We build servo drives and motors on our own winding and assembly lines, and our 220 V range lacks a 400 W axis motor.
We need a flange-mounted AC servo motor with feedback and cables, for machine builders who bolt it to a gearbox or belt drive.

1. Rating: 400 W at 3,000 rpm, 1.27 N m continuous and 3.81 N m peak. Our three-phase drive gives 2.5 A continuous and 7.8 A peak.
2. Mounting: 60 mm square flange, four 5.5 mm holes on a 70 mm circle, pilot 50 h7 x 3 mm. The M5 screws and their 10 mm washers go in from behind.
3. Shaft: 14 h6, ending 30 mm from the flange face, with a 5 x 5 x 16 mm key and an M5 end thread.
4. Shaft loads: 245 N across, 22 mm from the flange face, and 74 N along it either way, for 20,000 hours at rated speed.
5. Room: at most 105 mm behind the flange face. Nothing rigid more than 50 mm from the shaft's axis. The cables turn off to one side within 65 mm of it.
6. Mass at most 1.3 kg; rotor inertia at most 0.6 kg cm².
7. Feedback: absolute position at 131,072 counts a turn, with turns remembered while the power is off. The drive supplies 5 V, a battery line and an RS-485 pair.
8. Environment: 40 °C air, IP65, gearbox oil at the shaft. Insulation to class F.
9. A damaged cable must be replaceable without disturbing winding or bearings.
10. Volume 50,000 a year. Factory cost at most €45 with cables.

We have machining, grinding, moulding, press work, winding and board assembly. Nearby suppliers offer extrusion, forging, sintering, sand and pressure casting, rubber, plating, painting, magnets and standard parts.

---

**What the ratings ask for**

1.27 N m at 3,000 rpm (314 rad/s) is 399 W. With 2.5 A available, the motor must give 0.51 N m per ampere, which means about 31 V between leads per 1,000 rpm. At rated speed that is 93 V, well inside a 220 V drive.

The side load overhangs the front bearing, so that bearing, the shaft beside it and the housing round it carry the worst case. Heat decides the winding and the fits.

**The mounting screws limit the stator**

The flange is 60 mm square, but the core cannot use all of it. The screws sit 35 mm from the axis and a 10 mm washer must pass down each corner. A channel of 5.6 mm radius lets it through and comes to 29.8 mm from the axis. A 55 mm core leaves 2.3 mm of wall there; a 57 mm core would leave 1.3 mm.

The bore is 36 mm and the stack 34 mm long. Rated torque then needs a shear stress in the gap of 1.27 / (π/2 x 0.0356² x 0.034) = 19 kPa, which is moderate for surface magnets in a closed motor.

The rotor measures 35.2 mm over its band, so the running gap is 0.4 mm. Its inertia adds up to about 0.49 kg cm²: iron 0.19, magnets 0.13, balance rings 0.09, shaft and the rest 0.08. A 38 mm rotor of the same length would reach about 0.64 and take slot depth from the copper.

**Short end turns keep the length down**

A distributed winding would need end turns of about 15 mm at each end. Coils on single teeth stand out 6.2 mm. The motor is 92 mm long behind the flange; the distributed winding would add some 18 mm and break the 105 mm limit. I choose ten poles and twelve slots, with one coil per tooth.

Each phase has four coils of 50 turns in series, in 0.5 mm wire. That gives about 3.3 ohms between leads, so rated current loses 3 x 2.5² x 1.65 = 31 W cold and about 44 W hot.

A closed lamination ring would force the winding nozzle through a 2 mm slot mouth. I make the core a chain of twelve hinged teeth instead. It is wound opened out, then closed and welded at one joint. Paper liners stand 2.3 mm out of the stack for creepage, and moulded insulators carry the turns.

**One casting holds pilot, front bearing and stator**

An extruded body with a separate front flange needs no slides, but it adds a sealed joint and another fit between front bearing and stator. At 50,000 a year a die pays, so flange and body are one A380 casting. Four slides form the sides and corner channels. The bearing and stator seats are turned from the rear, the pilot and seal seat from the front. The rear shield is a second A380 casting, centred by a spigot and held by four M3 screws in a pinwheel beside the channels.

The sheets are 0.09 mm over the stator bore and are shrunk in with the barrel at 200 °C. At 110 °C the aluminium gives up 9.8 x 10⁻⁶ x 55 x 90 = 0.049 mm. The loosest pair starts with 0.055 mm, so it stays tight by a few microns.

**Bearings for an overhung load**

The bearings stand 61 mm apart, and the load acts 30.5 mm in front of the first. The front one takes 245 x 91.5 / 61 = 368 N and the rear one 123 N. A wave washer adds 40 N to the 74 N along the shaft when it is pulled outward. For the 6202 in front, the equivalent load is 0.56 x 368 + 2 x 114 = 434 N. Its life is (7,650 / 434)³ = 5,480 million turns, or about 30,000 hours. It is locked both ways by shoulders and circlips. A 6001 behind slides in the shield as the shaft warms.

The shaft is C45, turned and ground. In the 14.6 mm undercut under the front bearing's rear edge, bending gives about 23 MPa, or 69 MPa tripled for its notch; C45 endures about 250 MPa. At peak torque the key carries 3,810 / 7 = 544 N.

**Position without an optical disc**

A glass disc with optics needs clean assembly, and the €45 aim leaves little for it. A two-pole magnet on the shaft's end, facing a sensor chip across 1 mm, does the work with one board. A steel cup in the cover keeps stray fields off it. Counting turns on the drive's battery line while the power is off isn't in the model yet.

Two steel bushes dowel the board's moulded carrier to the shield. Zero is written in electrically, so nothing has to be turned into position.

**Keeping water out and cables replaceable**

An FKM lip seal faces the gearbox oil. An O-ring on the shield's spigot is squeezed from 1 mm to 0.8 mm, while the joint faces stay metal to metal. FKM gaskets lie under the encoder cover and terminal box.

The power cable leaves the box 37 mm from the axis, over a housing flat at 30 mm. A nut must therefore turn within 7 mm of the cable's axis. A gland 13 mm across flats reaches 7.5 mm at its corners. I mould the necks on box and cover and make an 11.8 mm nut, which reaches 6.7 mm.

A crimped sleeve behind each wall takes the cable's pull. The power plug is bonded in the box and mates as the box is pushed down. The earth lead has its own locked screw on the housing. The encoder cable has some 60 mm of service loop, so its plug can be reached with the cover held off.

**Tooling and bought parts**

Each motor takes 68 stator and 68 rotor sheets of 0.5 mm M400-50A, 3.4 million of each a year, from progressive dies. Plastic parts are moulded in PBT-GF30, and the gland nuts in PA6-GF30. Bearings, lip seal, O-ring, magnets, key, circlips, screws and connectors are bought.

**Assembly and service**

1. Stack, wind, close and impregnate the stator; build and balance the rotor.
2. Fit the front bearing, shim and circlip in the empty housing, then shrink in the stator.
3. Lay the box seal on its pad, fit the power socket, solder its tails to the connection ring and screw down the earth lug.
4. Guide in the rotor; fit the shaft circlip and seal, then the shield.
5. Fit the encoder, plug in its cable and write zero. Close the cover and push on the box.

Either cable comes away with its box or cover.

**Check against the brief**

1. Torque and current: to be tested; the estimate is 2.5 A rated and 7.8 A peak.
2. Mounting: met. The pilot's 49.982 to 49.998 mm is within h7. Washers pass the channels with about 0.2 mm to spare.
3. Shaft interface: met, with 13.991 to 13.999 mm for 14 h6, ending 30 mm out.
4. Shaft loads: bearing life met by calculation at 30,000 hours against 20,000; grease life to be tested, and lip seal life once its track is hardened to 45 HRC.
5. Room: met by the rigid parts, with 92 of 105 mm behind the flange and about 45 of 50 mm from the axis to the box's upper edges. The encoder cable reaches 56.2 of 65 mm, but the bends are a weak spot: centre-line radii of 4 and 5 mm are sharper than a cable should be laid. They must be redrawn to the makers' limits; if the encoder cable needs over 65 - 40.8 - 6 = 18 mm inside, its outlet must move.
6. Mass and inertia: estimates of 1.15 kg and 0.49 kg cm² are inside the limits; to be measured.
7. Feedback: the sensor's 21 bits cover the 17 asked, and supply lines are provided; turn counters, controller and RS-485 driver must still be drawn. Accuracy to be tested.
8. IP65 and heat: to be tested. I expect about 130 °C in the winding, against 155 °C for class F. Class F isn't shown: ordinary PBT, PET and FR4 fall short, so insulators, disc and connection ring need proven grades. There is no winding temperature sensor, so the drive must limit overload from current.
9. Cable replacement: met; four screws free box or cover, and the shield stays on.
10. Cost: not costed; parts, labour and a shared lamination die must be priced against €45. The magnetic encoder, the single front casting and the standard bearings serve it.

The shrink fit has little room either way. At its tightest, 0.155 / 55 x 71,000 = 200 MPa, less what the core gives, is near the casting's 160 MPa yield. Unless a stress calculation clears it, the sheets' rim band must narrow. Hot grip and settling need tests. The gland is not a standard size, and its threads are cut after moulding. Separate lamination dies waste the slug from the stator's bore, which could have made the rotor sheet.

design.py (build123d, millimetres) builds the pieces and their assembly, and ends with product, the parts list, where each made piece names the folder of its shop programs. Its other words: bodies: what moves as one, the first standing still; joins: how the copies of a body hold; joints: a tree, each at 0 in the pose drawn; flexible: thin and springy; cables: drawn only; order: each copy with the way it comes from, and how far; show: about six seconds of the product at work; stands: false if it is held, hung or bolted down; mounted: what a wall, door or bench holds; in_place: wound, tied or threaded where it sits; carries: the load of its use; yearly: how many are made in a year; spec: the ratings, loads, sizes and flows of such a product; drives: what moves each axis; tools: tool points with their payload; tolerances: datums, sizes and fits that matter, by piece. Part 1 of 2:

FILE: design.py
"""AC flange servo motor: 60 mm frame, 400 W, 3000 rpm, 220 V, ten poles in twelve slots, magnetic absolute encoder.

Round pieces have the motor's axis as Z. Sizes that end in _AT are measured from the flange face toward the rear.
"""

import functools
import math

from build123d import *


# ---- Mounting face: 60 mm servo flange, pilot 50 h7, four M5 screws on a 70 circle
FRAME = 60
FLANGE_T = 6
FLANGE_R = 5
BOLT_CIRCLE = 70
BOLT_HOLE = 5.5
PILOT_D = 49.99
PILOT_H = 3
RIM_BORE = 42.6  # inside the pilot's turned rim
SINK = 0.5  # the cast face lies so far below that rim
POCKET_IN, POCKET_OUT, POCKET_SPAN, POCKET_DEPTH = 34.6, 42.4, 68, 3.5
NOTCH_ANGLE, NOTCH_REACH, NOTCH_W, NOTCH_DEPTH = 161, 22.7, 3.6, 1.5
EDGE = 0.3  # broken edges
LEAD = 0.5  # lead-in of seats and spigots

# ---- Housing
BODY_L = 72
CHANNEL_R = 5.6  # about the middle of each corner of the flange; an ISO 7089 M5 washer passes down it
SPOT_D = 11.1  # spot face under that washer
FLANGE_BACK_DRAFT, FLANGE_BLEND = 2.5, 1.5
PRY_FROM, PRY_DEPTH = (14.5, 26), 0.8  # a notch in the end of each lug that has no screw, to lever the shield off
LUG_R = 2
STOCK = 0.5  # on cast faces that are turned
DRAFT = 2  # of short cast walls
CORE_D, CORE_DRAFT = 52.4, 1  # the cast bore, at the front wall
ROOT_R = 0.6  # at the foot of ribs and spokes
FRONT_WALL = 4.5
HUB_D, HUB_END = 40.8, 17.1  # round the front bearing
RIBS, RIB_T, RIB_END = 8, 1.8, 14
SEAL_STOP_D, SEAL_STOP_T = 25, 1
RELIEF_D = 30.5  # keeps the shoulder on the outer ring
WINDING_BORE, WINDING_BORE_AT = 53.9, 19
SPIGOT_BORE, SPIGOT_BORE_AT = 55.5, 60
TIE = (-16.3, 27)  # one of four screws in a pinwheel
TIE_THREAD = 7.5
PAD_H, PAD_BLEND = 0.7, 0.6
EARTH, EARTH_BOSS_D, EARTH_BOSS_H = (8.5, 0), 5.6, 1.4  # on the pad, inside the terminal box

# ---- Shaft: 14 h6 with a DIN 6885 keyway and an M5 end thread
SHAFT_D = 13.995
SHAFT_OUT = 30
STEP_AT = -5
KEY_W, KEY_L, KEYWAY_DEPTH = 5, 16, 3
KEYWAY_W = 4.98  # P9
KEY_AT = -21.7
END_THREAD = 8
TRACK_D = 14.9  # 15 h11 under the seal: the bearing passes clear of it
JOURNAL_FIT = 0.005  # k5
COLLAR_D = 20
SEAT_D = 17.04
CORE_KEYWAY_W, CORE_KEYWAY_FLOOR = 4, 7.6  # for the tab in each rotor sheet; the floor is measured from the axis
NECK_D = 15
SHAFT_END_AT = 75.5
UNDERCUT_W, UNDERCUT = 1.1, 0.2  # run-out for the grinding wheel
REAR_SOCKET_D, REAR_SOCKET_L = 7, 2.3  # centres the magnet holder

# ---- Bearings (bore, outside, width, inner ring's outside, ball), seal and rings
FRONT_BEARING, FRONT_BEARING_AT = (15, 35, 11, 21.4, 5.95), 3  # 6202
REAR_BEARING, REAR_BEARING_AT = (12, 28, 8, 17.1, 4.76), 65.5  # 6001
SEAT_PLAY = 0.01  # H6
SEAL_OD, SEAL_W = 28, 4
SHIM_OD, SHIM_ID, SHIM_T = 35, 25, 0.2  # DIN 988, picked to take up the end play
BORE_CLIP_GROOVE, BORE_CLIP_SLOT, BORE_CLIP_T = 37, 1.6, 1.5  # DIN 472
SHAFT_CLIP_GROOVE, SHAFT_CLIP_SLOT, SHAFT_CLIP_T = 14.3, 1.1, 1  # DIN 471
WAVE_OD, WAVE_ID, WAVE_T, WAVE_H = 27.6, 23, 0.3, 1.4

# ---- Stator: 4 coils of 50 turns a phase give 3.3 ohms and 31 V per 1000 rpm between leads, 1.27 N m at 2.5 A and 3.81 N m at 7.8 A
# The core is a chain of twelve hinged teeth. It is wound opened out flat, where 2.5 mm stay free for the nozzle, and is then closed.
# A coil's side holds 52 wires of 0.566 over the enamel, in layers of 9, 8, 9, 8, 9, 6 and 3.
SLOTS = 12
SHEET_T, SHEETS = 0.5, 68
STACK_AT = 24
STATOR_D, STATOR_BORE = 55, 36
SHRINK_FIT = 0.09  # a housing at 110 C gives up half of it
RIM_BAND = [-0.025, 0.055]  # on the sheets' rim, which grows as the die wears
TOOTH_W = 4.2
SHOE, SLOT_BACK = 18.9, 24.5  # along a tooth, from the axis
MOUTH_W, MOUTH_END = 2, 18.6
SLOT_R = 0.5
JOINT_W, HINGE_CIRCLE, HINGE_HOLE = 0.02, 53.4, 0.6  # the yoke is lanced behind each slot, up to a hole beside the hinge
FIRST_TOOTH = 105  # degrees; a slot lies under the socket
PEG_CIRCLE, PEG_D, PEG_H, PEG_HOLE = 52.2, 1.1, 1.5, 1.2
LINER_T, LINER_PROUD = 0.2, 2.3  # together 2.5 of creepage from wire to core (IEC 60664-1, 250 V)
FLAP_END, FLAP_GAP = 24.8, 0.04  # the liner's two flaps, from the axis and from each other
SLEEVE_T, SLEEVE_L = 0.25, 8  # between the connection ring and the housing
CAP_OD, CAP_ID, CAP_GAP = 53.5, 36.1, 0.2  # end insulators
CAP_FLOOR, CAP_WALL, CAP_H = 2.7, 4.6, 6.55  # heights of crown, outer wall and rests
CHEEK_W, CHEEK_T = 7, 1
REST_W, REST_T, REST_PITCH = 3, 1.1, 7
COIL_BUILD = (2.55, 3.5)  # over the tooth's end: five layers at the shoe and seven at the yoke
PIN_CIRCLE, PIN_D, PIN_L, PIN_FOOT, PIN_FIT = 51.2, 0.8, 6, 2.1, 0.09
RING_OD, RING_ID, RING_T, PIN_HOLE = 53.8, 36.4, 1, 1  # connection ring
DISC_OD, DISC_T = 48.4, 0.25  # insulates the ring from the coils

# ---- Rotor: about 0.5 kg cm2 with shaft, rings and bearings
POLES = 10
ROTOR_BORE = 17
BORE_BAND = [-0.03, 0.025]  # on the sheets' bore
TAB_W, TAB_TIP, TAB_R = 3.8, 7.7, 0.2
ROTOR_D = 34.8  # over the magnets
MAGNET_W, MAGNET_T, MAGNET_L = 8.6, 2.5, 33.7  # short of the stack, so that the rings never press on them
RIDGE_D = 32.2  # over the ridges that space the magnets
GLUE = 0.05
BAND_T = 0.2  # leaves a running gap of 0.4
STACKING_HOLES, STACKING_CIRCLE, STACKING_D = 5, 23.4, 2
BALANCE_D, BALANCE_T = 34.4, 4

# ---- Rear shield, measured from its joint face
SHIELD_T = 5.8
SHIELD_FLAT_W, SHIELD_ROOT_R = 38.6, 5.5
SPIGOT_PLAY, SPIGOT_L, SPIGOT_ID = 0.04, 3.5, 50.4
O_RING_ID, O_RING_CORD = 53, 1
O_GROOVE_D, O_GROOVE_W, O_GROOVE_FROM = 53.9, 1.5, -2.6
WEB_FROM = 1.7
RECESS_D, RECESS_DEPTH = 53.1, 1.7  # takes the cover and its gasket
REAR_HUB_D, REAR_HUB_L = 33.8, 7
CARRIER_PILOT_D, CARRIER_PILOT_H, SHAFT_HOLE = 30, 1.1, 18
SPOKE_W, LONG_SPOKE, SHORT_SPOKE = 6, 2.8, 1

# ---- Encoder
HOLDER_AF, HOLDER_WEB = 12.7, 3.1  # half-inch hexagon bar
HOLDER_PILOT_D, HOLDER_PILOT_L = 6.98, 2
STUD_L, STUD_NECK_D, STUD_NECK_W = 9, 3.8, 1.6  # M5
TARGET_D, TARGET_T = 10, 2.5  # two-pole magnet
SENSE_GAP, SENSOR_H = 1, 1.1
CARRIER_OD, CARRIER_PLAY, CARRIER_CLEAR = 33.5, 0.2, 1.4
EAR_CIRCLE, EAR_W, EAR_T, EAR_ANGLES = 39.8, 6.4, 2, (0, 190)  # the carrier fits one way; zero is written into the sensor
BUSH_D, BUSH_ID, BUSH_L, BUSH_SEAT_D = 4, 2.7, 3, 4.1  # steel bushes that dowel the ears and bear the screws
BUSH_FIT = 0.03  # their knurl holds them
POST_CIRCLE, POST_D, POST_HOLE, POST_ANGLES = 26.8, 4.6, 1.8, (30, 150, 270)
DOWEL_CIRCLE, DOWEL_D, DOWEL_ANGLES = 28.4, 1.4, (210, 330)
BOARD_D, BOARD_T, BOARD_HOLE, DOWEL_HOLE = 33.5, 1.2, 2.4, 1.6
HEADER, HEADER_Y = (12, 4.1, 4.2), 9  # seven ways at 1.25
HEADER_PITCH, HEADER_WAYS, HEADER_PLUG_OUT = 1.25, 7, 2.8
CUP_D, CUP_H, CUP_T, CUP_R = 35.6, 9, 0.61, 2
CUP_WINDOW_W, CUP_WINDOW_H = 10, 6.3

# ---- Encoder cover
MOTOR_L = 92
COVER_D = 54
COVER_EDGE_R = 1
COVER_WALL, COVER_PLAY = 2, 0.3
COVER_SCREW_CIRCLE, COVER_SCREW_ANGLES = 44, (45, 135, 225, 300)  # one is set aside, so that the cover fits one way
TOWER_W, TOWER_FLOOR, TOWER_BORE = 7.4, 3, 5
GASKET_T, GASKET_SEATED = 1.5, 1.2
GASKET_ID, GASKET_EYE, GASKET_HOLE = 46.6, 9.2, 3
OUTLET_AT = 84.3
OUTLET_TOP = 30.3
MOULD_DRAFT = 1

# ---- Terminal box
BOX_W, BOX_L, BOX_H, BOX_R = 27.2, 18.8, 12.8, 1.2
BOX_AT = 60.9
BOX_RECESS, BOX_FOOT = 4.6, 2.2
BOX_WALL, BOX_ROOF = 1.8, 1.4
BOX_GASKET_T, BOX_MAT_T = 1.3, 0.8  # the gasket's rim and its middle
BOX_REBATE, BOX_LEDGE = 1, 1  # the depth that the rim is squeezed to, and the width that presses it
NEST_WALL, NEST_DEPTH = 1.1, 2.4  # holds the plug under the roof
BOX_THREAD = 3.4
GLAND_Z = 6.3
SOCKET_AT = 65.5
SOCKET_W, SOCKET_T, SOCKET_R, SOCKET_PITCH = 13, 4.6, 1.7, 3
SOCKET_DOWN, SOCKET_UP, SOCKET_FLANGE, PLUG_GAP, CONTACT_W = 3.6, 4.3, 0.6, 0.3, 2.3
TAIL_PITCH, TAIL_W, TAIL_T, TAIL_L, SHROUD_L = 4, 0.8, 0.4, 5, 1.7  # the socket's three solder tails
PLUG_FIT = 0.08  # by which the encoder's nylon plug is tight in its socket
WINDOW_FIT, CONTACT_FIT = 0.05, 0.02  # by which the glass-filled power socket is tight in its window, and its plug in it

# ---- Glands (M10 x 0.75), whose necks are moulded on the box and the cover, and cables
GLAND_AF, GLAND_NECK_D, NUT_FROM, GLAND_H = 11.8, 11.3, 3.9, 10.5
GLAND_NECK = 2.4  # no mould here unscrews, so the threads are cut, and the neck stops short of the nut for the tool to run out
GLAND_THREAD, GLAND_PITCH, GLAND_TOP = 10, 0.75, 7
NUT_THREAD, NUT_BORE = 4.1, 7.4
GLAND_SEAL_D, GLAND_SEAL_L, GLAND_SEATED, GLAND_CONE = 9.1, 3.1, 2.6, 0.4
CABLE_FIT = 0.2  # free in the neck and tight in the seal
ANCHOR_L, ANCHOR_WALL, ANCHOR_BITE = 3.5, 0.5, 0.2  # a hexagon sleeve crimped on each jacket, behind the wall
ANCHOR_PLAY, ANCHOR_CHEEK = 0.25, 1.2  # in the seat that keeps it from turning
POWER_D, FEEDBACK_D = 7, 6
POWER_BEND, FEEDBACK_BEND = 4, 5  # sharper than a cable should be laid
FEEDBACK_Z = 83.2
POWER_DROP, FEEDBACK_DROP, DROP_R = -92, -118, 22  # where the cables fall to their plugs
LEAD_D, CORE_WIRE_D, WINDING_WIRE_D = 1.4, 0.7, 0.5
WAY_PITCH, WAY_W, WAY_L, GRIP_L = 4.2, 3.6, 9.7, 14  # the plugs at the drive's end

# ---- Metric threads: pitch and clearance hole
PITCH = {2: 0.4, 2.5: 0.45, 3: 0.5, 5: 0.8}
CLEARANCE = {2: 2.4, 2.5: 2.9, 3: 3.4}

# ---- Sizes that follow
AXIS_H = FRAME / 2
STACK_L = SHEETS * SHEET_T
STACK_END = STACK_AT + STACK_L
HALF_PITCH = 180 / SLOTS
SEAL_AT = SINK - PILOT_H
SHIM_AT = FRONT_BEARING_AT + FRONT_BEARING[2]
BORE_CLIP_AT = SHIM_AT + SHIM_T
SEAT_FROM, SEAT_TO = STACK_AT - BALANCE_T, STACK_END + BALANCE_T
WAVE_AT = REAR_BEARING_AT + REAR_BEARING[2]
RING_AT = STACK_END + CAP_H
COIL_IN, COIL_OUT = SHOE + LINER_T, SLOT_BACK - LINER_T
SLEEVE_AT = SPIGOT_BORE_AT + 0.2
KEYWAY_FROM = STACK_AT - 0.5
WEB_TO = SHIELD_T - RECESS_DEPTH
CARRIER_AT = BODY_L + WEB_TO
PILOT_TO = WEB_TO + CARRIER_PILOT_H
HOLDER_L = HOLDER_WEB + TARGET_T
TARGET_AT = SHAFT_END_AT + HOLDER_WEB
BOARD_AT = TARGET_AT + TARGET_T + SENSE_GAP + SENSOR_H
CARRIER_H = BOARD_AT - CARRIER_AT
COVER_AT = CARRIER_AT + GASKET_SEATED
COVER_L = MOTOR_L - COVER_AT
COVER_LIP = RECESS_DEPTH - GASKET_SEATED
PAD_TOP = FRAME / 2 + PAD_H
SOCKET_Y = SOCKET_AT - BOX_AT
BUSH_SEAT = BUSH_L - EAR_T
CORNER = FRAME / 2 - FLANGE_R
BOX_SCREWS = [(sx * (BOX_W - BOX_RECESS) / 2, sy * (BOX_L - BOX_RECESS) / 2) for sx in (-1, 1) for sy in (-1, 1)]
UP = (Align.CENTER, Align.CENTER, Align.MIN)


def slope(degrees):
    return math.tan(math.radians(degrees))


def polar(radius, degrees):
    return radius * math.cos(math.radians(degrees)), radius * math.sin(math.radians(degrees))


def swung(point, degrees):
    """A point turned about the origin."""
    return tuple(Vector(*point).rotate(Axis.Z, degrees))[:2]


TIES = [swung(TIE, 90 * k) for k in range(4)]
BOLTS = [polar(BOLT_CIRCLE / 2, 45 + 90 * k) for k in range(4)]
SPOTS = [swung((CORNER, CORNER), 90 * k) for k in range(4)]
COVER_SCREWS = [polar(COVER_SCREW_CIRCLE / 2, a) for a in COVER_SCREW_ANGLES]
EAR_SCREWS = [polar(EAR_CIRCLE / 2, a) for a in EAR_ANGLES]
POSTS = [polar(POST_CIRCLE / 2, a) for a in POST_ANGLES]
DOWELS = [polar(DOWEL_CIRCLE / 2, a) for a in DOWEL_ANGLES]
TEETH = [FIRST_TOOTH + 2 * HALF_PITCH * k for k in range(SLOTS)]
JOINTS = [HALF_PITCH * (2 * k + 1) for k in range(SLOTS)]
PINS = [polar(PIN_CIRCLE / 2, a) for a in TEETH]
WAYS = [SOCKET_PITCH * (k - 1.5) for k in range(4)]
TAILS = [TAIL_PITCH * (k - 1) for k in range(3)]


def profile(*points):
    """An outline of (radius, z) or (radius, z, corner radius), to be revolved about Z."""
    with BuildSketch(Plane.XZ) as outline:
        Polygon(*[p[:2] for p in points], align=None)
        for r, z, *corner in points:
            if corner:
                fillet(outline.vertices().sort_by_distance((r, z, 0))[0], corner[0])
    return outline.sketch


def facing_front(z):
    """The plane at z whose normal points to -Z."""
    return Plane((0, 0, z), (1, 0, 0), (0, 0, -1))


def drafted(sketch, height, angle):
    """A sketch extruded along +Z, with walls that lean in."""
    with BuildPart() as prism:
        extrude(sketch, amount=height, dir=(0, 0, 1))
        draft(prism.faces().filter_by(lambda f: abs(f.normal_at().Z) < 0.1), Plane.XY, angle)
    return prism.part


def flanks(part, angle):
    """The sides of ribs that lean by this angle."""
    return part.faces().filter_by(lambda f: f.geom_type != GeomType.CONE and abs(abs(f.normal_at().Z) - slope(angle)) < 0.005)


def drilled_depth(d, depth):
    return depth + 2 * PITCH[d]


def tapped_hole(d, depth):
    """A blind tapped hole along -Z: chamfer, thread, tap drill and its point."""
    r, core, drilled = d / 2, (d - PITCH[d]) / 2, drilled_depth(d, depth)
    with BuildPart() as hole:
        revolve(profile((0, 0), (r + 0.2, 0), (r, -0.2), (r, -depth), (core, -depth), (core, -drilled), (0, -drilled - core * slope(31))), Axis.Z)
    return hole.part


# ==================================================================================== Housing
PAD = Plane((0, PAD_TOP, BOX_AT), (-1, 0, 0), (0, 1, 0))


def body_section():
    """A square with a channel down each corner; the channels' walls open by the draft of the die's four slides."""
    root = CORNER - CHANNEL_R / math.sin(math.radians(45 + DRAFT)) / math.sqrt(2)
    with BuildSketch() as channel:
        Polygon((root, root), (FRAME, root - (FRAME - root) * slope(DRAFT)), (root - (FRAME - root) * slope(DRAFT), FRAME), align=None)
        fillet(channel.vertices().sort_by_distance((0, 0, 0))[0], CHANNEL_R)
    with BuildSketch() as section:
        Rectangle(FRAME, FRAME)
        with PolarLocations(0, 4):
            add(channel.sketch, mode=Mode.SUBTRACT)
        fillet(section.vertices().filter_by(lambda v: max(abs(v.X), abs(v.Y)) > FRAME / 2 - 0.01), LUG_R)
    return section.sketch


def flanged_body(rear):
    """The body, blended into the back of its flange."""
    tip = math.hypot(CORNER, CORNER) + FLANGE_R
    back = [(r, FLANGE_T + 0.1 + (tip - r) * slope(FLANGE_BACK_DRAFT)) for r in (FRAME, CORNER)]
    with BuildPart() as body:
        revolve(profile((0, -STOCK), (FRAME, -STOCK), *back, (0, back[1][1])), Axis.Z)
        extrude(body_section(), amount=rear, dir=(0, 0, 1))
        fillet(body.edges(Select.NEW).sort_by(Axis.X, reverse=True), FLANGE_BLEND)
        with BuildSketch(Plane.XY.offset(-STOCK)):
            RectangleRounded(FRAME, FRAME, FLANGE_R)
        extrude(amount=rear + STOCK, mode=Mode.INTERSECT)
    return body.part


@functools.cache
def housing_casting():
    """Flange, pilot and body as they leave the die."""
    rear, nose, floor = BODY_L + STOCK, -PILOT_H - STOCK, SEAL_AT + SEAL_W - STOCK
    with BuildPart() as casting:
        add(flanged_body(rear))
        with BuildSketch(Plane.XY.offset(BODY_L - PRY_DEPTH)):
            with PolarLocations(0, 4), Locations(PRY_FROM):
                RectangleRounded(FRAME / 6, FRAME / 6, 1, align=(Align.MIN, Align.MIN))
        extrude(amount=PRY_DEPTH + STOCK, taper=-2 * DRAFT, mode=Mode.SUBTRACT)
        with BuildSketch(Plane((0, FRAME / 2, BOX_AT), (1, 0, 0), (0, 1, 0))):  # pad under the terminal box
            RectangleRounded(BOX_W + PAD_H, BOX_L + PAD_H, BOX_R + PAD_H / 2)
        extrude(amount=PAD_H, taper=20)
        fillet(casting.faces().filter_by(Axis.Y).sort_by(Axis.Y)[-2].inner_wires()[0].edges(), PAD_BLEND)
        with Locations(PAD), Locations(EARTH):
            Cone(EARTH_BOSS_D / 2 + 0.1, EARTH_BOSS_D / 2, EARTH_BOSS_H, align=UP)
        pilot = PILOT_D / 2 + STOCK
        revolve(profile((0, 0), (0, SEAL_AT), (RIM_BORE / 2, SEAL_AT), (RIM_BORE / 2 + 0.1, nose), (pilot - 0.2, nose), (pilot, -STOCK), (pilot, 0)), Axis.Z)
        with BuildSketch(Plane.XY.offset(SEAL_AT)) as pockets:
            with PolarLocations(0, 4):
                Polygon((0, 0), polar(FRAME, -POCKET_SPAN / 2), polar(FRAME, POCKET_SPAN / 2), align=None)
            Circle(POCKET_OUT / 2, mode=Mode.INTERSECT)
            Circle(POCKET_IN / 2, mode=Mode.SUBTRACT)
            fillet(pockets.vertices(), 1.1)
        extrude(amount=POCKET_DEPTH, taper=6, mode=Mode.SUBTRACT)
        fillet(casting.edges().filter_by_position(Axis.Z, SEAL_AT + POCKET_DEPTH - 0.01, SEAL_AT + POCKET_DEPTH + 0.01), 0.6)
        with BuildSketch(mode=Mode.PRIVATE) as notch:  # in the rim
            with PolarLocations(NOTCH_REACH - NOTCH_W / 2, 1, NOTCH_ANGLE):
                RectangleRounded(NOTCH_W, NOTCH_W, 1)
        with Locations((0, 0, nose)):
            add(drafted(notch.sketch, NOTCH_DEPTH + STOCK, 6), mode=Mode.SUBTRACT)
        add(housing_core(), mode=Mode.SUBTRACT)
        seal = SEAL_OD / 2 - STOCK
        revolve(profile((0, SEAL_AT), (seal + 0.1, SEAL_AT), (seal - 0.2, floor, 0.8), (0, floor)), Axis.Z, mode=Mode.SUBTRACT)
    return casting.part


@functools.cache
def housing_core():
    """The room behind the front wall, with the hub and its ribs left standing."""
    rear, lean, shoulder = BODY_L + STOCK, (HUB_END - FRONT_WALL) * slope(DRAFT), FRONT_BEARING_AT + STOCK
    hole, seat, floor = SEAL_STOP_D / 2 - STOCK, FRONT_BEARING[1] / 2 - 0.3, SEAL_AT + SEAL_W - STOCK
    with BuildPart() as core:
        revolve(profile((0, floor), (hole - 0.2, floor), (hole, shoulder), (seat - lean, shoulder, 0.8), (seat, HUB_END), (HUB_D / 2, HUB_END, 1.2),
                        (HUB_D / 2 + lean, FRONT_WALL, 1.5), (CORE_D / 2, FRONT_WALL, 1.5),
                        (CORE_D / 2 + (rear - FRONT_WALL) * slope(CORE_DRAFT), rear), (0, rear)), Axis.Z)
        with BuildSketch(Plane.XY.offset(FRONT_WALL - 1)):
            with PolarLocations((HUB_D + CORE_D) / 4, RIBS):
                Rectangle(9, RIB_T + 2 * (RIB_END - FRONT_WALL) * slope(DRAFT))
        extrude(amount=RIB_END - FRONT_WALL + 1, taper=DRAFT, mode=Mode.SUBTRACT)
        fillet([edge for flank in flanks(core, DRAFT) for edge in flank.edges().sort_by(Axis.Z)[:-1]], ROOT_R)
    return core.part


# What the lathe leaves, as (radius, z), each from its own end of the housing
PILOT_CUT = [(PILOT_D / 2 - EDGE, -PILOT_H), (PILOT_D / 2, EDGE - PILOT_H), (PILOT_D / 2, 0)]
SEAL_CUT = [(SEAL_OD / 2 + EDGE, SEAL_AT), (SEAL_OD / 2, SEAL_AT + 0.8), (SEAL_OD / 2, SEAL_AT + SEAL_W), (SEAL_STOP_D / 2, SEAL_AT + SEAL_W)]
FRONT_SEAT_R = (FRONT_BEARING[1] + SEAT_PLAY) / 2
STATOR_CUT = [(SPIGOT_BORE / 2 + 0.35, BODY_L), (SPIGOT_BORE / 2, BODY_L - 1), (SPIGOT_BORE / 2, SPIGOT_BORE_AT), (STATOR_D / 2, SPIGOT_BORE_AT - 1),
              (STATOR_D / 2, STACK_AT), (WINDING_BORE / 2, STACK_AT), (WINDING_BORE / 2, WINDING_BORE_AT)]
BEARING_CUT = [(FRONT_SEAT_R + EDGE, HUB_END), (FRONT_SEAT_R, HUB_END - EDGE), (FRONT_SEAT_R, FRONT_BEARING_AT), (RELIEF_D / 2, FRONT_BEARING_AT),
               (RELIEF_D / 2, SEAL_AT + SEAL_W + SEAL_STOP_T), (SEAL_STOP_D / 2, SEAL_AT + SEAL_W + SEAL_STOP_T)]
BORE_GROOVE_TO = BORE_CLIP_AT + BORE_CLIP_T
EARTH_THREAD = 7.5


def make_housing():
    with BuildPart() as housing:
        add(housing_casting())
        revolve(profile((0, -FRAME), (0, -PILOT_H), *PILOT_CUT, (FRAME, 0), (FRAME, -FRAME)), Axis.Z, mode=Mode.SUBTRACT)
        revolve(profile((0, BODY_L), (FRAME, BODY_L), (FRAME, MOTOR_L), (0, MOTOR_L)), Axis.Z, mode=Mode.SUBTRACT)
        revolve(profile((0, SEAL_AT), *SEAL_CUT, *BEARING_CUT[::-1], (0, HUB_END)), Axis.Z, mode=Mode.SUBTRACT)
        revolve(profile((0, BODY_L), *STATOR_CUT, (0, WINDING_BORE_AT)), Axis.Z, mode=Mode.SUBTRACT)
        with Locations((0, 0, BORE_GROOVE_TO - BORE_CLIP_SLOT)):
            Cylinder(BORE_CLIP_GROOVE / 2, BORE_CLIP_SLOT, align=UP, mode=Mode.SUBTRACT)
        with Locations(facing_front(0)), Locations(*BOLTS):
            CounterSinkHole(BOLT_HOLE / 2, BOLT_HOLE / 2 + EDGE, FLANGE_T + 1, 90)
        with Locations(*[(x, y, FLANGE_T) for x, y in SPOTS]):
            Cylinder(SPOT_D / 2, 2 * FLANGE_BLEND, align=UP, mode=Mode.SUBTRACT)
        with Locations(*[(x, y, BODY_L) for x, y in TIES]):
            add(tapped_hole(3, TIE_THREAD), mode=Mode.SUBTRACT)
        with Locations(PAD), Locations(*BOX_SCREWS):
            add(tapped_hole(2, BOX_THREAD), mode=Mode.SUBTRACT)
        with Locations(PAD.offset(EARTH_BOSS_H)), Locations(EARTH):  # right through the wall
            add(tapped_hole(3, EARTH_THREAD), mode=Mode.SUBTRACT)
        with BuildSketch(PAD):  # window for the power socket
            with Locations((0, SOCKET_Y)):
                RectangleRounded(SOCKET_W, SOCKET_T, SOCKET_R)
        extrude(amount=-6, mode=Mode.SUBTRACT)
    return housing.part


# ==================================================================================== Rear shield
SPIGOT_R = (SPIGOT_BORE - SPIGOT_PLAY) / 2
REAR_SEAT_R = (REAR_BEARING[1] + SEAT_PLAY) / 2
REAR_SEAT_FLOOR = WAVE_AT + WAVE_H - BODY_L
COVER_THREAD = 4.6
SPIGOT_CUT = [(SPIGOT_R - LEAD, -SPIGOT_L), (SPIGOT_R, LEAD - SPIGOT_L), (SPIGOT_R, 0)]
REAR_SEAT_CUT = [(REAR_SEAT_R + LEAD, -REAR_HUB_L), (REAR_SEAT_R, LEAD - REAR_HUB_L), (REAR_SEAT_R, REAR_SEAT_FLOOR), (SHAFT_HOLE / 2, REAR_SEAT_FLOOR)]
RECESS_CUT = [(RECESS_D / 2, SHIELD_T), (RECESS_D / 2, WEB_TO), (CARRIER_PILOT_D / 2, WEB_TO), (CARRIER_PILOT_D / 2, PILOT_TO - EDGE),
              (CARRIER_PILOT_D / 2 - EDGE, PILOT_TO), (CARRIER_PILOT_D / 2 - EDGE, SHIELD_T)]


def lugged_plate(length):
    """The body's outline, carried on with the draft of a two-plate die."""
    with BuildPart() as plate:
        with BuildSketch():
            Rectangle(FRAME, FRAME)
        extrude(amount=length, taper=DRAFT)
        with BuildSketch(facing_front(length)):
            with GridLocations(SHIELD_FLAT_W + FRAME / 3, SHIELD_FLAT_W + FRAME / 3, 2, 2):
                RectangleRounded(FRAME / 3, FRAME / 3, SHIELD_ROOT_R)
        extrude(amount=length, taper=DRAFT, mode=Mode.SUBTRACT)
        lengthwise = plate.edges().filter_by(lambda e: abs(e.tangent_at(0).Z) > 0.9)
        fillet(lengthwise.filter_by(lambda e: max(abs(e.center().X), abs(e.center().Y)) > FRAME / 2 - 1), LUG_R)
    return plate.part


@functools.cache
def shield_casting():
    """The plate with its spigot, bearing hub and spokes, as it leaves the die."""
    hub, seat, spigot = REAR_HUB_D / 2, REAR_SEAT_R - 0.3, SPIGOT_R + STOCK
    with BuildPart() as casting:
        with Locations((0, 0, -STOCK)):
            add(lugged_plate(SHIELD_T + STOCK))
        revolve(profile((0, -SPIGOT_L), (spigot - 0.2, -SPIGOT_L), (spigot, -STOCK), (0, -STOCK)), Axis.Z)
        revolve(profile((0, -REAR_HUB_L), (hub, -REAR_HUB_L), (hub + 0.15, -SPIGOT_L), (0, -SPIGOT_L)), Axis.Z)
        revolve(profile((hub + 0.15, -SPIGOT_L), (SPIGOT_ID / 2, -SPIGOT_L), (SPIGOT_ID / 2 - 0.4, WEB_FROM, 1), (hub + 0.45, WEB_FROM, 1)), Axis.Z, mode=Mode.SUBTRACT)
        for angles, height in ((COVER_SCREW_ANGLES, LONG_SPOKE), (EAR_ANGLES, SHORT_SPOKE)):  # spokes that take the screws
            with BuildSketch(facing_front(WEB_FROM + 0.5)):
                with Locations(*[Location(polar((hub + SPIGOT_ID / 2) / 2, -a), -a) for a in angles]):
                    Rectangle(11, SPOKE_W + 0.6)
            extrude(amount=WEB_FROM + 0.5 + height, taper=2 * DRAFT)
        fillet([edge for flank in flanks(casting, 2 * DRAFT) for edge in flank.edges().sort_by(Axis.Z)[1:]], ROOT_R)
        floor = REAR_SEAT_FLOOR - STOCK
        revolve(profile((0, -REAR_HUB_L), (seat, -REAR_HUB_L), (seat - 0.45, floor, 0.8), (SHAFT_HOLE / 2 - 0.3, floor),
                        (SHAFT_HOLE / 2 - 0.6, SHIELD_T), (0, SHIELD_T)), Axis.Z, mode=Mode.SUBTRACT)
        outer, inner = RECESS_D / 2 - STOCK, CARRIER_PILOT_D / 2 + STOCK
        revolve(profile((0, SHIELD_T), (0, PILOT_TO), (inner, PILOT_TO), (inner + 0.2, WEB_TO + STOCK), (outer - 0.3, WEB_TO + STOCK), (outer, SHIELD_T)), Axis.Z, mode=Mode.SUBTRACT)
    return casting.part


def make_rear_shield():
    with BuildPart() as shield:
        add(shield_casting())
        revolve(profile(*SPIGOT_CUT, (FRAME, 0), (FRAME, -SPIGOT_L)), Axis.Z, mode=Mode.SUBTRACT)
        revolve(profile((O_GROOVE_D / 2, O_GROOVE_FROM), (FRAME, O_GROOVE_FROM), (FRAME, O_GROOVE_FROM + O_GROOVE_W), (O_GROOVE_D / 2, O_GROOVE_FROM + O_GROOVE_W)), Axis.Z, mode=Mode.SUBTRACT)
        revolve(profile((0, -REAR_HUB_L), *REAR_SEAT_CUT, (SHAFT_HOLE / 2, SHIELD_T), (0, SHIELD_T)), Axis.Z, mode=Mode.SUBTRACT)
        revolve(profile(*RECESS_CUT), Axis.Z, mode=Mode.SUBTRACT)
        with Locations(*TIES):
            Hole(CLEARANCE[3] / 2)
        with Locations(*[(x, y, WEB_TO) for x, y in COVER_SCREWS]):
            add(tapped_hole(2.5, COVER_THREAD), mode=Mode.SUBTRACT)
        with Locations(*[(x, y, WEB_TO) for x, y in EAR_SCREWS]):
            CounterBoreHole(2.5 / 2, BUSH_SEAT_D / 2, BUSH_SEAT)
    return shield.part


# ==================================================================================== Rotor
FRONT_JOURNAL_D, REAR_JOURNAL_D = FRONT_BEARING[0] + JOURNAL_FIT, REAR_BEARING[0] + JOURNAL_FIT
TRACK_TO = FRONT_BEARING_AT - SHAFT_CLIP_SLOT
SHAFT_GROOVES = [  # diameter, from, width
    (SHAFT_CLIP_GROOVE, TRACK_TO, SHAFT_CLIP_SLOT),
    (FRONT_BEARING[0] - 2 * UNDERCUT, SHIM_AT - UNDERCUT_W, UNDERCUT_W),
    (ROTOR_BORE - 2 * UNDERCUT, SEAT_FROM, UNDERCUT_W),
    (REAR_BEARING[0] - 2 * UNDERCUT, REAR_BEARING_AT, UNDERCUT_W),
]


def shaft_steps(stock=0):
    """The drive end and the rear end as (radius, z), each toward the collar, with stock on the ground seats."""
    end, track, front, seat, rear = (d / 2 + stock for d in (SHAFT_D, TRACK_D, FRONT_JOURNAL_D, SEAT_D, REAR_JOURNAL_D))
    drive = [(SHAFT_D / 2 - EDGE, -SHAFT_OUT), (end, EDGE + stock - SHAFT_OUT), (end, STEP_AT), (end + 0.2, STEP_AT), (track, STEP_AT + 0.7),
             (track, TRACK_TO + EDGE), (front, FRONT_BEARING_AT - EDGE), (front, SHIM_AT), (COLLAR_D / 2, SHIM_AT)]
    back = [(REAR_JOURNAL_D / 2 - EDGE, SHAFT_END_AT), (rear, SHAFT_END_AT - EDGE - stock), (rear, REAR_BEARING_AT), (NECK_D / 2, REAR_BEARING_AT), (NECK_D / 2, SEAT_TO + 1),
            (SEAT_D / 2 - EDGE, SEAT_TO + 1), (seat, SEAT_TO), (seat, SEAT_FROM), (COLLAR_D / 2, SEAT_FROM)]
    return drive, back


def make_shaft():
    drive, back = shaft_steps()
    with BuildPart() as shaft:
        revolve(profile((0, -SHAFT_OUT), *drive, *back[::-1], (0, SHAFT_END_AT)), Axis.Z)
        for d, start, width in SHAFT_GROOVES:
            revolve(profile((d / 2, start), (COLLAR_D, start), (COLLAR_D, start + width), (d / 2, start + width)), Axis.Z, mode=Mode.SUBTRACT)
        with BuildSketch(Plane((KEYWAY_DEPTH - SHAFT_D / 2, 0, KEY_AT + KEY_L / 2), (0, 0, -1), (-1, 0, 0))):  # keyway, open at the end
            with Locations((KEY_L, 0)):
                SlotOverall(2 * KEY_L, KEYWAY_W)
        extrude(amount=KEY_W, mode=Mode.SUBTRACT)
        with BuildSketch(Plane((-CORE_KEYWAY_FLOOR, 0, KEYWAY_FROM), (0, 0, 1), (-1, 0, 0))):  # keyway under the core
            SlotCenterPoint((STACK_L, 0), (0, 0), CORE_KEYWAY_W)
        extrude(amount=CORE_KEYWAY_W, mode=Mode.SUBTRACT)
        socket, floor = REAR_SOCKET_D / 2, SHAFT_END_AT - REAR_SOCKET_L
        revolve(profile((0, floor), (socket, floor), (socket, SHAFT_END_AT - EDGE), (socket + EDGE, SHAFT_END_AT), (0, SHAFT_END_AT)), Axis.Z, mode=Mode.SUBTRACT)
        with Locations(facing_front(-SHAFT_OUT), Plane.XY.offset(floor)):
            add(tapped_hole(5, END_THREAD), mode=Mode.SUBTRACT)
    return shaft.part


def make_key():
    with BuildPart() as key:
        with BuildSketch():
            SlotOverall(KEY_L, KEY_W)
        extrude(amount=KEY_W)
        chamfer(key.edges().group_by(Axis.Z)[0] + key.edges().group_by(Axis.Z)[-1], EDGE)
        with Locations((0, 0, KEY_W)):
            CounterSinkHole(1.5, 1.9, counter_sink_angle=90)  # M3, to jack it out
    return key.part


MAGNET_SEAT = ROTOR_D / 2 - MAGNET_T


@functools.cache
def rotor_sheet():
    with BuildSketch() as sheet:
        Circle(RIDGE_D / 2)
        with PolarLocations(MAGNET_SEAT + MAGNET_T, POLES):
            RectangleRounded(2 * MAGNET_T, MAGNET_W + 2 * GLUE, 0.25, mode=Mode.SUBTRACT)
        Circle(ROTOR_BORE / 2, mode=Mode.SUBTRACT)
        with Locations((-TAB_TIP - 1, 0)):
            RectangleRounded(2, TAB_W, TAB_R)
        fillet(sheet.vertices().filter_by(lambda v: v.X < 0 and abs(math.hypot(v.X, v.Y) - ROTOR_BORE / 2) < 0.01), TAB_R)
        with PolarLocations(STACKING_CIRCLE / 2, STACKING_HOLES):
            Circle(STACKING_D / 2, mode=Mode.SUBTRACT)
    return sheet.sketch


def make_rotor_lamination():
    with BuildPart() as lamination:
        extrude(rotor_sheet(), amount=SHEET_T)
    return lamination.part


def make_magnet():
    """A loaf on a flat base, about the rotor's axis."""
    with BuildPart() as magnet:
        with BuildSketch() as section:
            Circle(ROTOR_D / 2)
            with Locations((MAGNET_SEAT + MAGNET_T, 0)):
                Rectangle(2 * MAGNET_T, MAGNET_W, mode=Mode.INTERSECT)
            fillet(section.vertices(), 0.4)
        extrude(amount=MAGNET_L)
    return magnet.part


def tube(outer, inner, height):
    with BuildPart() as ring:
        Cylinder(outer / 2, height, align=UP)
        Hole(inner / 2)
    return ring.part


def make_magnet_band():
    return tube(ROTOR_D + 2 * BAND_T, ROTOR_D, STACK_L)


def make_balance_ring():
    with BuildPart() as ring:
        Cylinder(BALANCE_D / 2, BALANCE_T, align=UP)
        Hole(ROTOR_BORE / 2)
        chamfer(ring.edges().filter_by(GeomType.CIRCLE), EDGE)
    return ring.part


# ==================================================================================== Stator
def slot_wall():
    """A slot's corners from one side of its mouth round to the other; the slot lies along +X."""
    side = [(MOUTH_END, -MOUTH_W / 2), swung((SHOE, TOOTH_W / 2), -HALF_PITCH), swung((SLOT_BACK, TOOTH_W / 2), -HALF_PITCH)]
    return [*side, (SLOT_BACK / math.cos(math.radians(HALF_PITCH)), 0), *[(x, -y) for x, y in side[::-1]]]


@functools.cache
def slot_outline():
    inside = STATOR_BORE / 2 - 1
    with BuildSketch() as slot:
        Polygon((inside, -MOUTH_W / 2), *slot_wall(), (inside, MOUTH_W / 2), align=None)
        fillet(slot.vertices().filter_by_position(Axis.X, MOUTH_END - 0.1, FRAME), SLOT_R)
    return slot.sketch


def toothed_ring(outer, inner):
    """Yoke and teeth; the first tooth lies along +X."""
    with BuildSketch() as ring:
        Circle(outer / 2)
        Circle(inner / 2, mode=Mode.SUBTRACT)
        with PolarLocations(0, SLOTS, HALF_PITCH):
            add(slot_outline(), mode=Mode.SUBTRACT)
    return ring.sketch


def make_stator_lamination():
    """Twelve teeth on eleven hinges at the rim; the last joint is cut right through, and is laser-welded along the wound stack."""
    with BuildPart() as lamination:
        with BuildSketch():
            add(toothed_ring(STATOR_D + SHRINK_FIT, STATOR_BORE))
            with PolarLocations(PEG_CIRCLE / 2, SLOTS):
                Circle(PEG_HOLE / 2, mode=Mode.SUBTRACT)
            with Locations(*[Location(polar(HINGE_CIRCLE / 2, a), a) for a in JOINTS[:-1]]):
                Circle(HINGE_HOLE / 2, mode=Mode.SUBTRACT)
                Rectangle(TOOTH_W, JOINT_W, align=(Align.MAX, Align.CENTER), mode=Mode.SUBTRACT)
            with Locations(Location(polar(HINGE_CIRCLE / 2, JOINTS[-1]), JOINTS[-1])):
                Rectangle(TOOTH_W, JOINT_W, mode=Mode.SUBTRACT)
        extrude(amount=SHEET_T)
    return lamination.part


def liner_path():
    """The liner's outside: round the slot's wall, across its mouth, and back between the two coils."""
    wall = [Vector(p) for p in slot_wall()]
    shoe = wall[0] - wall[1]
    fold = wall[1] + shoe * ((-FLAP_GAP / 2 - wall[1].Y) / shoe.Y)
    flap = [Vector(FLAP_END, fold.Y), fold]
    return [*flap, *wall[1:-1], *[Vector(p.X, -p.Y) for p in flap[::-1]]]


def make_slot_liner():
    """Its flaps are folded over the wound coils: they shut the slot's mouth and part the phases."""
    with BuildPart() as liner:
        with BuildSketch():
            with BuildLine():
                FilletPolyline(*liner_path(), radius=SLOT_R)
                offset(amount=LINER_T, side=Side.LEFT)
            make_face()
        extrude(amount=STACK_L + 2 * LINER_PROUD, dir=(0, 0, 1))
    return liner.part


def tooth_sector():
    """The end of the tooth that lies along +X, with its share of the yoke."""
    apex = CAP_GAP / 2 / math.sin(math.radians(HALF_PITCH))
    with BuildSketch() as sector:
        add(toothed_ring(CAP_OD, CAP_ID))
        with Locations((apex, 0)):
            Polygon((0, 0), polar(FRAME, -HALF_PITCH), polar(FRAME, HALF_PITCH), align=None, mode=Mode.INTERSECT)
    return sector.sketch


@functools.cache
def make_end_insulator():
    """Backs the liners where they stand out of the stack; its cheek and wall reach over their edges and keep them there."""
    base, cheek, wall = Plane.XY.offset(LINER_PROUD), COIL_IN - GLUE, COIL_OUT + GLUE
    with BuildPart() as cap:
        extrude(tooth_sector(), amount=LINER_PROUD, dir=(0, 0, 1))
        with BuildSketch(base):  # outer wall
            add(tooth_sector())
            with Locations((wall, 0)):
                Rectangle(LINER_T * 2, 2 * wall * slope(HALF_PITCH) - 2 * CAP_GAP, align=(Align.MIN, Align.CENTER))
                Rectangle(FRAME, FRAME, align=(Align.MAX, Align.CENTER), mode=Mode.SUBTRACT)
        extrude(amount=CAP_WALL - LINER_PROUD)
        with BuildSketch(Plane.YZ.offset(cheek)) as crown:  # the wire turns over it
            with Locations((0, (LINER_PROUD + CAP_FLOOR) / 2)):
                Rectangle(TOOTH_W, CAP_FLOOR - LINER_PROUD)
            fillet(crown.vertices().group_by(Axis.Y)[-1], 0.35)
        extrude(amount=wall - cheek)
        with BuildSketch(base):  # cheek that keeps the coil off the rotor
            with Locations((cheek - CHEEK_T / 2, 0)):
                RectangleRounded(CHEEK_T, CHEEK_W, 0.3)
        extrude(amount=CAP_FLOOR + COIL_BUILD[0] - LINER_PROUD)
        with BuildSketch(Plane.XY.offset(CAP_WALL)):  # rests for the connection ring
            with Locations((wall + REST_T / 2, 0)), GridLocations(0, REST_PITCH, 1, 2):
                RectangleRounded(REST_T, REST_W, 0.3)
        extrude(amount=CAP_H - CAP_WALL, taper=MOULD_DRAFT)
        with Locations((PEG_CIRCLE / 2, 0, -PEG_H)):
            Cone(PEG_D / 2 - 0.1, PEG_D / 2, PEG_H, align=UP)
        with Locations((PIN_CIRCLE / 2, 0, PIN_FOOT)):
            Cylinder((PIN_D - PIN_FIT) / 2, CAP_H, align=UP, mode=Mode.SUBTRACT)
    return cap.part


def make_coil():
    """50 turns round the tooth that lies along +X; z = 0 is the middle of the stack."""
    inside_l, flaps = STACK_L + 2 * CAP_FLOOR, (2 * LINER_T + FLAP_GAP) / math.cos(math.radians(HALF_PITCH))
    with BuildPart() as coil:
        for along, build in zip((COIL_IN, COIL_OUT), COIL_BUILD):
            with BuildSketch(Plane.YZ.offset(along)):
                RectangleRounded(2 * along * slope(HALF_PITCH) - flaps, inside_l + 2 * build, build + SLOT_R)
        loft(ruled=True)
        with BuildSketch(Plane.YZ):
            RectangleRounded(TOOTH_W + 2 * LINER_T, inside_l, SLOT_R)
        extrude(amount=STATOR_D, mode=Mode.SUBTRACT)
        fillet(coil.faces().sort_by(Axis.X)[-1].inner_wires()[0].edges(), SLOT_R - LINER_T)
    return coil.part


def make_insulating_sleeve():
    """Lines the housing round the live pins; the socket passes through its notch."""
    outer = SPIGOT_BORE - GLUE
    with BuildPart() as sleeve:
        add(tube(outer, outer - 2 * SLEEVE_T, SLEEVE_L))
        with Locations((0, outer / 2, SOCKET_AT - SOCKET_T / 2 - 0.2 - SLEEVE_AT)):
            Box(SOCKET_W + 0.4, 4, SLEEVE_L, align=UP, mode=Mode.SUBTRACT)
    return sleeve.part


def make_insulating_disc():
    return tube(DISC_OD, RING_ID, DISC_T)


def make_terminal_pin():
    with BuildPart() as pin:
        Cylinder(PIN_D / 2, PIN_L, align=UP)
        chamfer(pin.edges().filter_by(GeomType.CIRCLE), 0.15)
    return pin.part


def make_connection_ring():
    with BuildPart() as board:
        Cylinder(RING_OD / 2, RING_T, align=UP)
        Hole(RING_ID / 2)
        with Locations(*PINS):
            Hole(PIN_HOLE / 2)
    return board.part


# ==================================================================================== Encoder
TARGET_SEAT_D = TARGET_D + GLUE
HOLDER_CORNER = 0.6 * HOLDER_AF
STUD_CUT = [(1.9, -STUD_L), (2.5, 0.6 - STUD_L), (2.5, -HOLDER_PILOT_L), (HOLDER_PILOT_D / 2 - EDGE, -HOLDER_PILOT_L), (HOLDER_PILOT_D / 2, EDGE - HOLDER_PILOT_L),
            (HOLDER_PILOT_D / 2, 0), (HOLDER_AF / 2 - 0.2, 0), (HOLDER_CORNER, 0.8)]
HEAD_CUT = [(HOLDER_AF / 2 - 0.2, HOLDER_L), (HOLDER_CORNER, HOLDER_L - 0.8)]


def make_magnet_holder():
    """A hexagon-headed stud that seats on z = 0, with the magnet in its head."""
    with BuildPart() as holder:
        revolve(profile((0, -STUD_L), *STUD_CUT, *HEAD_CUT[::-1], (0, HOLDER_L)), Axis.Z)
        with BuildSketch():
            RegularPolygon(HOLDER_AF / 2, 6, major_radius=False)
        extrude(amount=STUD_L, both=True, mode=Mode.INTERSECT)
        with Locations((0, 0, -HOLDER_PILOT_L - STUD_NECK_W)):
            add(tube(HOLDER_AF, STUD_NECK_D, STUD_NECK_W), mode=Mode.SUBTRACT)
        seat = TARGET_SEAT_D / 2
        revolve(profile((0, HOLDER_WEB), (seat, HOLDER_WEB), (seat, HOLDER_L - EDGE), (seat + EDGE, HOLDER_L), (0, HOLDER_L)), Axis.Z, mode=Mode.SUBTRACT)
    return holder.part


@functools.cache
def make_encoder_carrier():
    inner, lean = (CARRIER_PILOT_D + CARRIER_PLAY) / 2, CARRIER_H * slope(MOULD_DRAFT)
    with BuildPart() as carrier:
        revolve(profile((inner + EDGE, 0), (CARRIER_OD / 2, 0), (CARRIER_OD / 2 - lean, CARRIER_H), (inner + lean, CARRIER_H), (inner, CARRIER_CLEAR), (inner, EDGE)), Axis.Z)
        with BuildSketch():  # ears
            with Locations(*[Location(at, a) for at, a in zip(EAR_SCREWS, EAR_ANGLES)]):
                Circle(EAR_W / 2)
                Rectangle(EAR_W, EAR_W, align=(Align.MAX, Align.CENTER))
                Circle((BUSH_D - BUSH_FIT) / 2, mode=Mode.SUBTRACT)
            Circle(inner + 0.8, mode=Mode.SUBTRACT)
        extrude(amount=EAR_T)
        with BuildSketch(Plane.XY.offset(CARRIER_CLEAR)):  # posts under the board
            with Locations(*POSTS):
                Circle(POST_D / 2)
            with Locations(*DOWELS):
                Circle(DOWEL_D)
        extrude(amount=CARRIER_H - CARRIER_CLEAR, taper=MOULD_DRAFT)
        with Locations(*[(x, y, CARRIER_H) for x, y in DOWELS]):
            Cylinder(DOWEL_D / 2, BOARD_T, align=UP)
        with BuildSketch(facing_front(CARRIER_H)):
            with Locations(*[(x, -y) for x, y in POSTS]):
                Circle(POST_HOLE / 2)
        extrude(amount=CARRIER_H - CARRIER_CLEAR, taper=0.6, mode=Mode.SUBTRACT)
    return carrier.part


def make_carrier_bush():
    with BuildPart() as bush:
        add(tube(BUSH_D, BUSH_ID, BUSH_L))
        chamfer(bush.edges().filter_by(GeomType.CIRCLE).group_by(SortBy.RADIUS)[-1].sort_by(Axis.Z)[0], 0.2)
    return bush.part


def make_encoder_board():
    with BuildPart() as board:
        Cylinder(BOARD_D / 2, BOARD_T, align=UP)
        with Locations(*POSTS):
            Hole(BOARD_HOLE / 2)
        with Locations(*DOWELS):
            Hole(DOWEL_HOLE / 2)
    return board.part


def make_angle_sensor():
    """TSSOP-16, seated on z = 0."""
    with BuildPart() as chip:
        Box(4.4, 5, SENSOR_H, align=UP)
        with GridLocations(5.4, 0.65, 2, 8):
            Box(1, 0.25, 0.4, align=UP)
    return chip.part

def make_encoder_socket():
    """Side entry; the mouth faces +Y and has a keyway in its roof."""
    w, deep, high = HEADER
    with BuildPart() as socket:
        Box(w, deep, high, align=UP)
        with Locations((0, 1.2, high / 2)):
            Box(w - 2, deep, high - 1.4, mode=Mode.SUBTRACT)
        with Locations((2, 1.2, high - 0.7)):
            Box(1.2, deep, 0.7, mode=Mode.SUBTRACT)
    return socket.part


def make_encoder_plug():
    """About its socket's origin."""
    w, deep, high = HEADER
    length = deep - 1.2 + HEADER_PLUG_OUT
    with BuildPart() as plug:
        with Locations((0, 1.2 - deep / 2 + length / 2, high / 2)):
            Box(w - 2 + PLUG_FIT, length, high - 1.4 + PLUG_FIT)
            with Locations((2, 0, high / 2 - 0.7)):
                Box(1, length, 0.6)
    return plug.part


def make_magnetic_shield():
    """A cup that stands on z = 0, with a notch toward +Y for the cable."""
    r = CUP_D / 2
    with BuildPart() as cup:
        revolve(profile((0, 0), (r, 0, CUP_R + CUP_T), (r, CUP_H), (r - CUP_T, CUP_H), (r - CUP_T, CUP_T, CUP_R), (0, CUP_T)), Axis.Z)
        with BuildSketch(Plane.XZ):
            with Locations((0, CUP_H)):
                RectangleRounded(CUP_WINDOW_W, 2 * CUP_WINDOW_H, 1.5)
        extrude(amount=-CUP_D, mode=Mode.SUBTRACT)
    return cup.part


OUTLET = Plane((0, OUTLET_TOP, OUTLET_AT - COVER_AT), (1, 0, 0), (0, 1, 0))
OUTLET_WALL = OUTLET_TOP - COVER_D / 2 + COVER_WALL + 0.7
SEAT_DRAFT = 0.6


def gland_neck(root):
    """Neck and thread along +Z, from z = -root."""
    neck, r = GLAND_NECK_D / 2, GLAND_THREAD / 2
    with BuildPart() as spigot:
        revolve(profile((0, -root), (neck + (root + GLAND_NECK) * slope(MOULD_DRAFT), -root), (neck, GLAND_NECK, EDGE), (r, GLAND_NECK),
                        (r, GLAND_TOP - EDGE), (r - EDGE, GLAND_TOP), (0, GLAND_TOP)), Axis.Z)
    return spigot.part


def gland_bore(cable, wall):
    """The cable's way through a neck and the wall behind it."""
    r, depth = (cable + CABLE_FIT) / 2, wall + 0.5
    with BuildPart() as bore:
        revolve(profile((0, -depth), (r, -depth), (r + (depth + GLAND_TOP) * slope(0.6), GLAND_TOP), (0, GLAND_TOP)), Axis.Z)
    return bore.part


def anchor_seat(cable, height, middle):
    """A flat and two cheeks for a cable's anchor. The flat is y = 0 at the height of the cable's middle; the room lies toward +Y."""
    gap = cable + 2 * ANCHOR_WALL + ANCHOR_PLAY
    with BuildSketch() as plan:
        with Locations((0, -middle * slope(SEAT_DRAFT))):
            with Locations((0, ANCHOR_L - 0.5)):
                Rectangle(gap + 2 * ANCHOR_CHEEK, ANCHOR_L + 1, align=(Align.CENTER, Align.MAX))
            Rectangle(gap, ANCHOR_L, align=(Align.CENTER, Align.MIN), mode=Mode.SUBTRACT)
        fillet(plan.vertices().group_by(Axis.Y)[-1], 0.4)
    return drafted(plan.sketch, height, -SEAT_DRAFT)


def cable_anchor(cable):
    """As it is crimped, biting into the jacket; it bears on z = 0 and takes the cable's pull and twist."""
    with BuildPart() as anchor:
        with BuildSketch():
            RegularPolygon(cable / 2 + ANCHOR_WALL, 6, major_radius=False, rotation=30)
            Circle(cable / 2 - ANCHOR_BITE, mode=Mode.SUBTRACT)
        extrude(amount=-ANCHOR_L)
    return anchor.part


def make_power_cable_anchor():
    return cable_anchor(POWER_D)


def make_encoder_cable_anchor():
    return cable_anchor(FEEDBACK_D)


@functools.cache
def make_encoder_cover():
    r, lean, lip = COVER_D / 2, COVER_L * slope(MOULD_DRAFT), (RECESS_D - COVER_PLAY) / 2
    with BuildPart() as cover:
        revolve(profile((0, 0), (lip - 0.2, 0), (lip, 0.2), (lip, COVER_LIP), (r + lean, COVER_LIP), (r, COVER_L, COVER_EDGE_R), (0, COVER_L)), Axis.Z)
        with Locations(OUTLET):
            add(gland_neck(OUTLET_WALL))
            add(gland_bore(FEEDBACK_D, OUTLET_WALL), mode=Mode.SUBTRACT)
        add(cover_room(), mode=Mode.SUBTRACT)
        with BuildSketch(facing_front(COVER_L)):  # screw wells
            with Locations(*[(x, -y) for x, y in COVER_SCREWS]):
                Circle(TOWER_BORE / 2 + 0.2)
        extrude(amount=COVER_L - TOWER_FLOOR, taper=MOULD_DRAFT, mode=Mode.SUBTRACT)
        with Locations(*COVER_SCREWS):
            Hole(CLEARANCE[2.5] / 2)
    return cover.part


@functools.cache
def cover_room():
    """The inside of the cover, between its four screw towers."""
    roof, inner = COVER_L - COVER_WALL, COVER_D / 2 - COVER_WALL
    with BuildPart() as room:
        with BuildSketch(mode=Mode.PRIVATE) as mouth:
            Circle(inner + roof * slope(MOULD_DRAFT))
            with Locations(*COVER_SCREWS):
                Circle(TOWER_W / 2, mode=Mode.SUBTRACT)
            fillet(mouth.vertices().filter_by(lambda v: math.hypot(v.X, v.Y) > inner), 1.2)
        add(drafted(mouth.sketch, roof, MOULD_DRAFT))
        fillet(room.edges().group_by(Axis.Z)[-1], 0.6)
        with Locations(Location((0, OUTLET_TOP - OUTLET_WALL), 180)):
            add(anchor_seat(FEEDBACK_D, COVER_L, OUTLET.origin.Z), mode=Mode.SUBTRACT)
    return room.part


@functools.cache
def cover_gasket_sheet():
    with BuildSketch() as sheet:
        Circle(RECESS_D / 2 - 0.05)
        Circle(GASKET_ID / 2, mode=Mode.SUBTRACT)
        with Locations(*COVER_SCREWS):
            Circle(GASKET_EYE / 2)
        Circle(RECESS_D / 2 - 0.05, mode=Mode.INTERSECT)
        fillet(sheet.vertices().filter_by(lambda v: abs(math.hypot(v.X, v.Y) - GASKET_ID / 2) < 0.01 and abs(v.Y) > 1), 1.5)
        with Locations(*COVER_SCREWS):
            Circle(GASKET_HOLE / 2, mode=Mode.SUBTRACT)
    return sheet.sketch


def make_cover_gasket():
    with BuildPart() as gasket:
        extrude(cover_gasket_sheet(), amount=GASKET_T)
    return gasket.part


# ==================================================================================== Terminal box: Z is up, the gland faces -Y
BOX_FRONT = Plane((0, -BOX_L / 2, GLAND_Z), (1, 0, 0), (0, -1, 0))
FRONT_SEAT = BOX_WALL + 0.2  # the wall's thickness at the anchor
CEILING = BOX_H - BOX_ROOF


def box_plan(grow=0):
    """The room between the four recesses, grown all round."""
    with BuildSketch() as plan:
        Rectangle(BOX_W - 2 * BOX_RECESS - 3 + 2 * grow, BOX_L - 2 * BOX_WALL + 2 * grow)
        Rectangle(BOX_W - 2 * BOX_WALL + 2 * grow, BOX_L - 2 * BOX_RECESS - 3 + 2 * grow)
        fillet(plan.vertices(), 0.8)
    return plan.sketch


def box_room():
    with BuildPart() as room:
        add(drafted(box_plan(), CEILING, SEAT_DRAFT))
        fillet(room.edges().group_by(Axis.Z)[-1], 0.5)
        with Locations((0, FRONT_SEAT - BOX_L / 2)):
            add(anchor_seat(POWER_D, BOX_H, GLAND_Z), mode=Mode.SUBTRACT)
        with BuildSketch(Plane.XY.offset(CEILING - NEST_DEPTH)):  # nest for the plug
            with Locations((0, SOCKET_Y)):
                RectangleRounded(SOCKET_W + 2 * NEST_WALL, SOCKET_T + 2 * NEST_WALL, 0.5)
                RectangleRounded(SOCKET_W + GLUE, SOCKET_T + GLUE, 0.5, mode=Mode.SUBTRACT)
        extrude(amount=NEST_DEPTH, mode=Mode.SUBTRACT)
    return room.part


@functools.cache
def make_terminal_box():
    with BuildPart() as box:
        with BuildSketch():
            RectangleRounded(BOX_W, BOX_L, BOX_R)
        extrude(amount=BOX_H, taper=MOULD_DRAFT)
        with BuildSketch(Plane.XY.offset(BOX_H)):  # recesses for the screws
            with GridLocations(BOX_W, BOX_L, 2, 2):
                RectangleRounded(2 * BOX_RECESS + 0.2, 2 * BOX_RECESS + 0.2, 2.2)
        extrude(amount=BOX_FOOT - BOX_H, taper=MOULD_DRAFT, mode=Mode.SUBTRACT)
        fillet(box.edges().group_by(Axis.Z)[-1], EDGE)
        with Locations(BOX_FRONT):
            add(gland_neck(BOX_WALL / 2))
            add(gland_bore(POWER_D, BOX_WALL), mode=Mode.SUBTRACT)
        add(box_room(), mode=Mode.SUBTRACT)
        extrude(box_plan(BOX_LEDGE), amount=BOX_REBATE, mode=Mode.SUBTRACT)
        with Locations(*BOX_SCREWS):
            Hole(CLEARANCE[2] / 2)
    return box.part


def socket_flange(grow=0):
    with BuildSketch() as flange:
        RectangleRounded(SOCKET_W + SOCKET_FLANGE / 2 + 2 * grow, SOCKET_T + 2 * (SOCKET_FLANGE + grow), SOCKET_R + SOCKET_FLANGE + grow)
    return flange.sketch


def make_box_seal():
    """A mat over the pad, held in place by the socket and the earth boss; the rebate in the box's foot presses its raised rim."""
    with BuildPart() as gasket:
        with BuildSketch():
            add(box_plan(BOX_LEDGE - 0.1))
            with Locations((0, SOCKET_Y)):
                add(socket_flange(GLUE), mode=Mode.SUBTRACT)
            with Locations(EARTH):
                Circle(EARTH_BOSS_D / 2 + 0.1, mode=Mode.SUBTRACT)
        extrude(amount=BOX_GASKET_T)
        extrude(Plane.XY.offset(BOX_MAT_T) * box_plan(-0.1), amount=BOX_GASKET_T, mode=Mode.SUBTRACT)
    return gasket.part


def keyed_ways(size):
    """Four ways in a row, three of them square; the earth way is round, so the plug goes in one way only."""
    with BuildSketch() as ways:
        with Locations(*[(x, 0) for x in WAYS[1:]]):
            Rectangle(size, size)
        with Locations((WAYS[0], 0)):
            Circle(size / 2)
    return ways.sketch
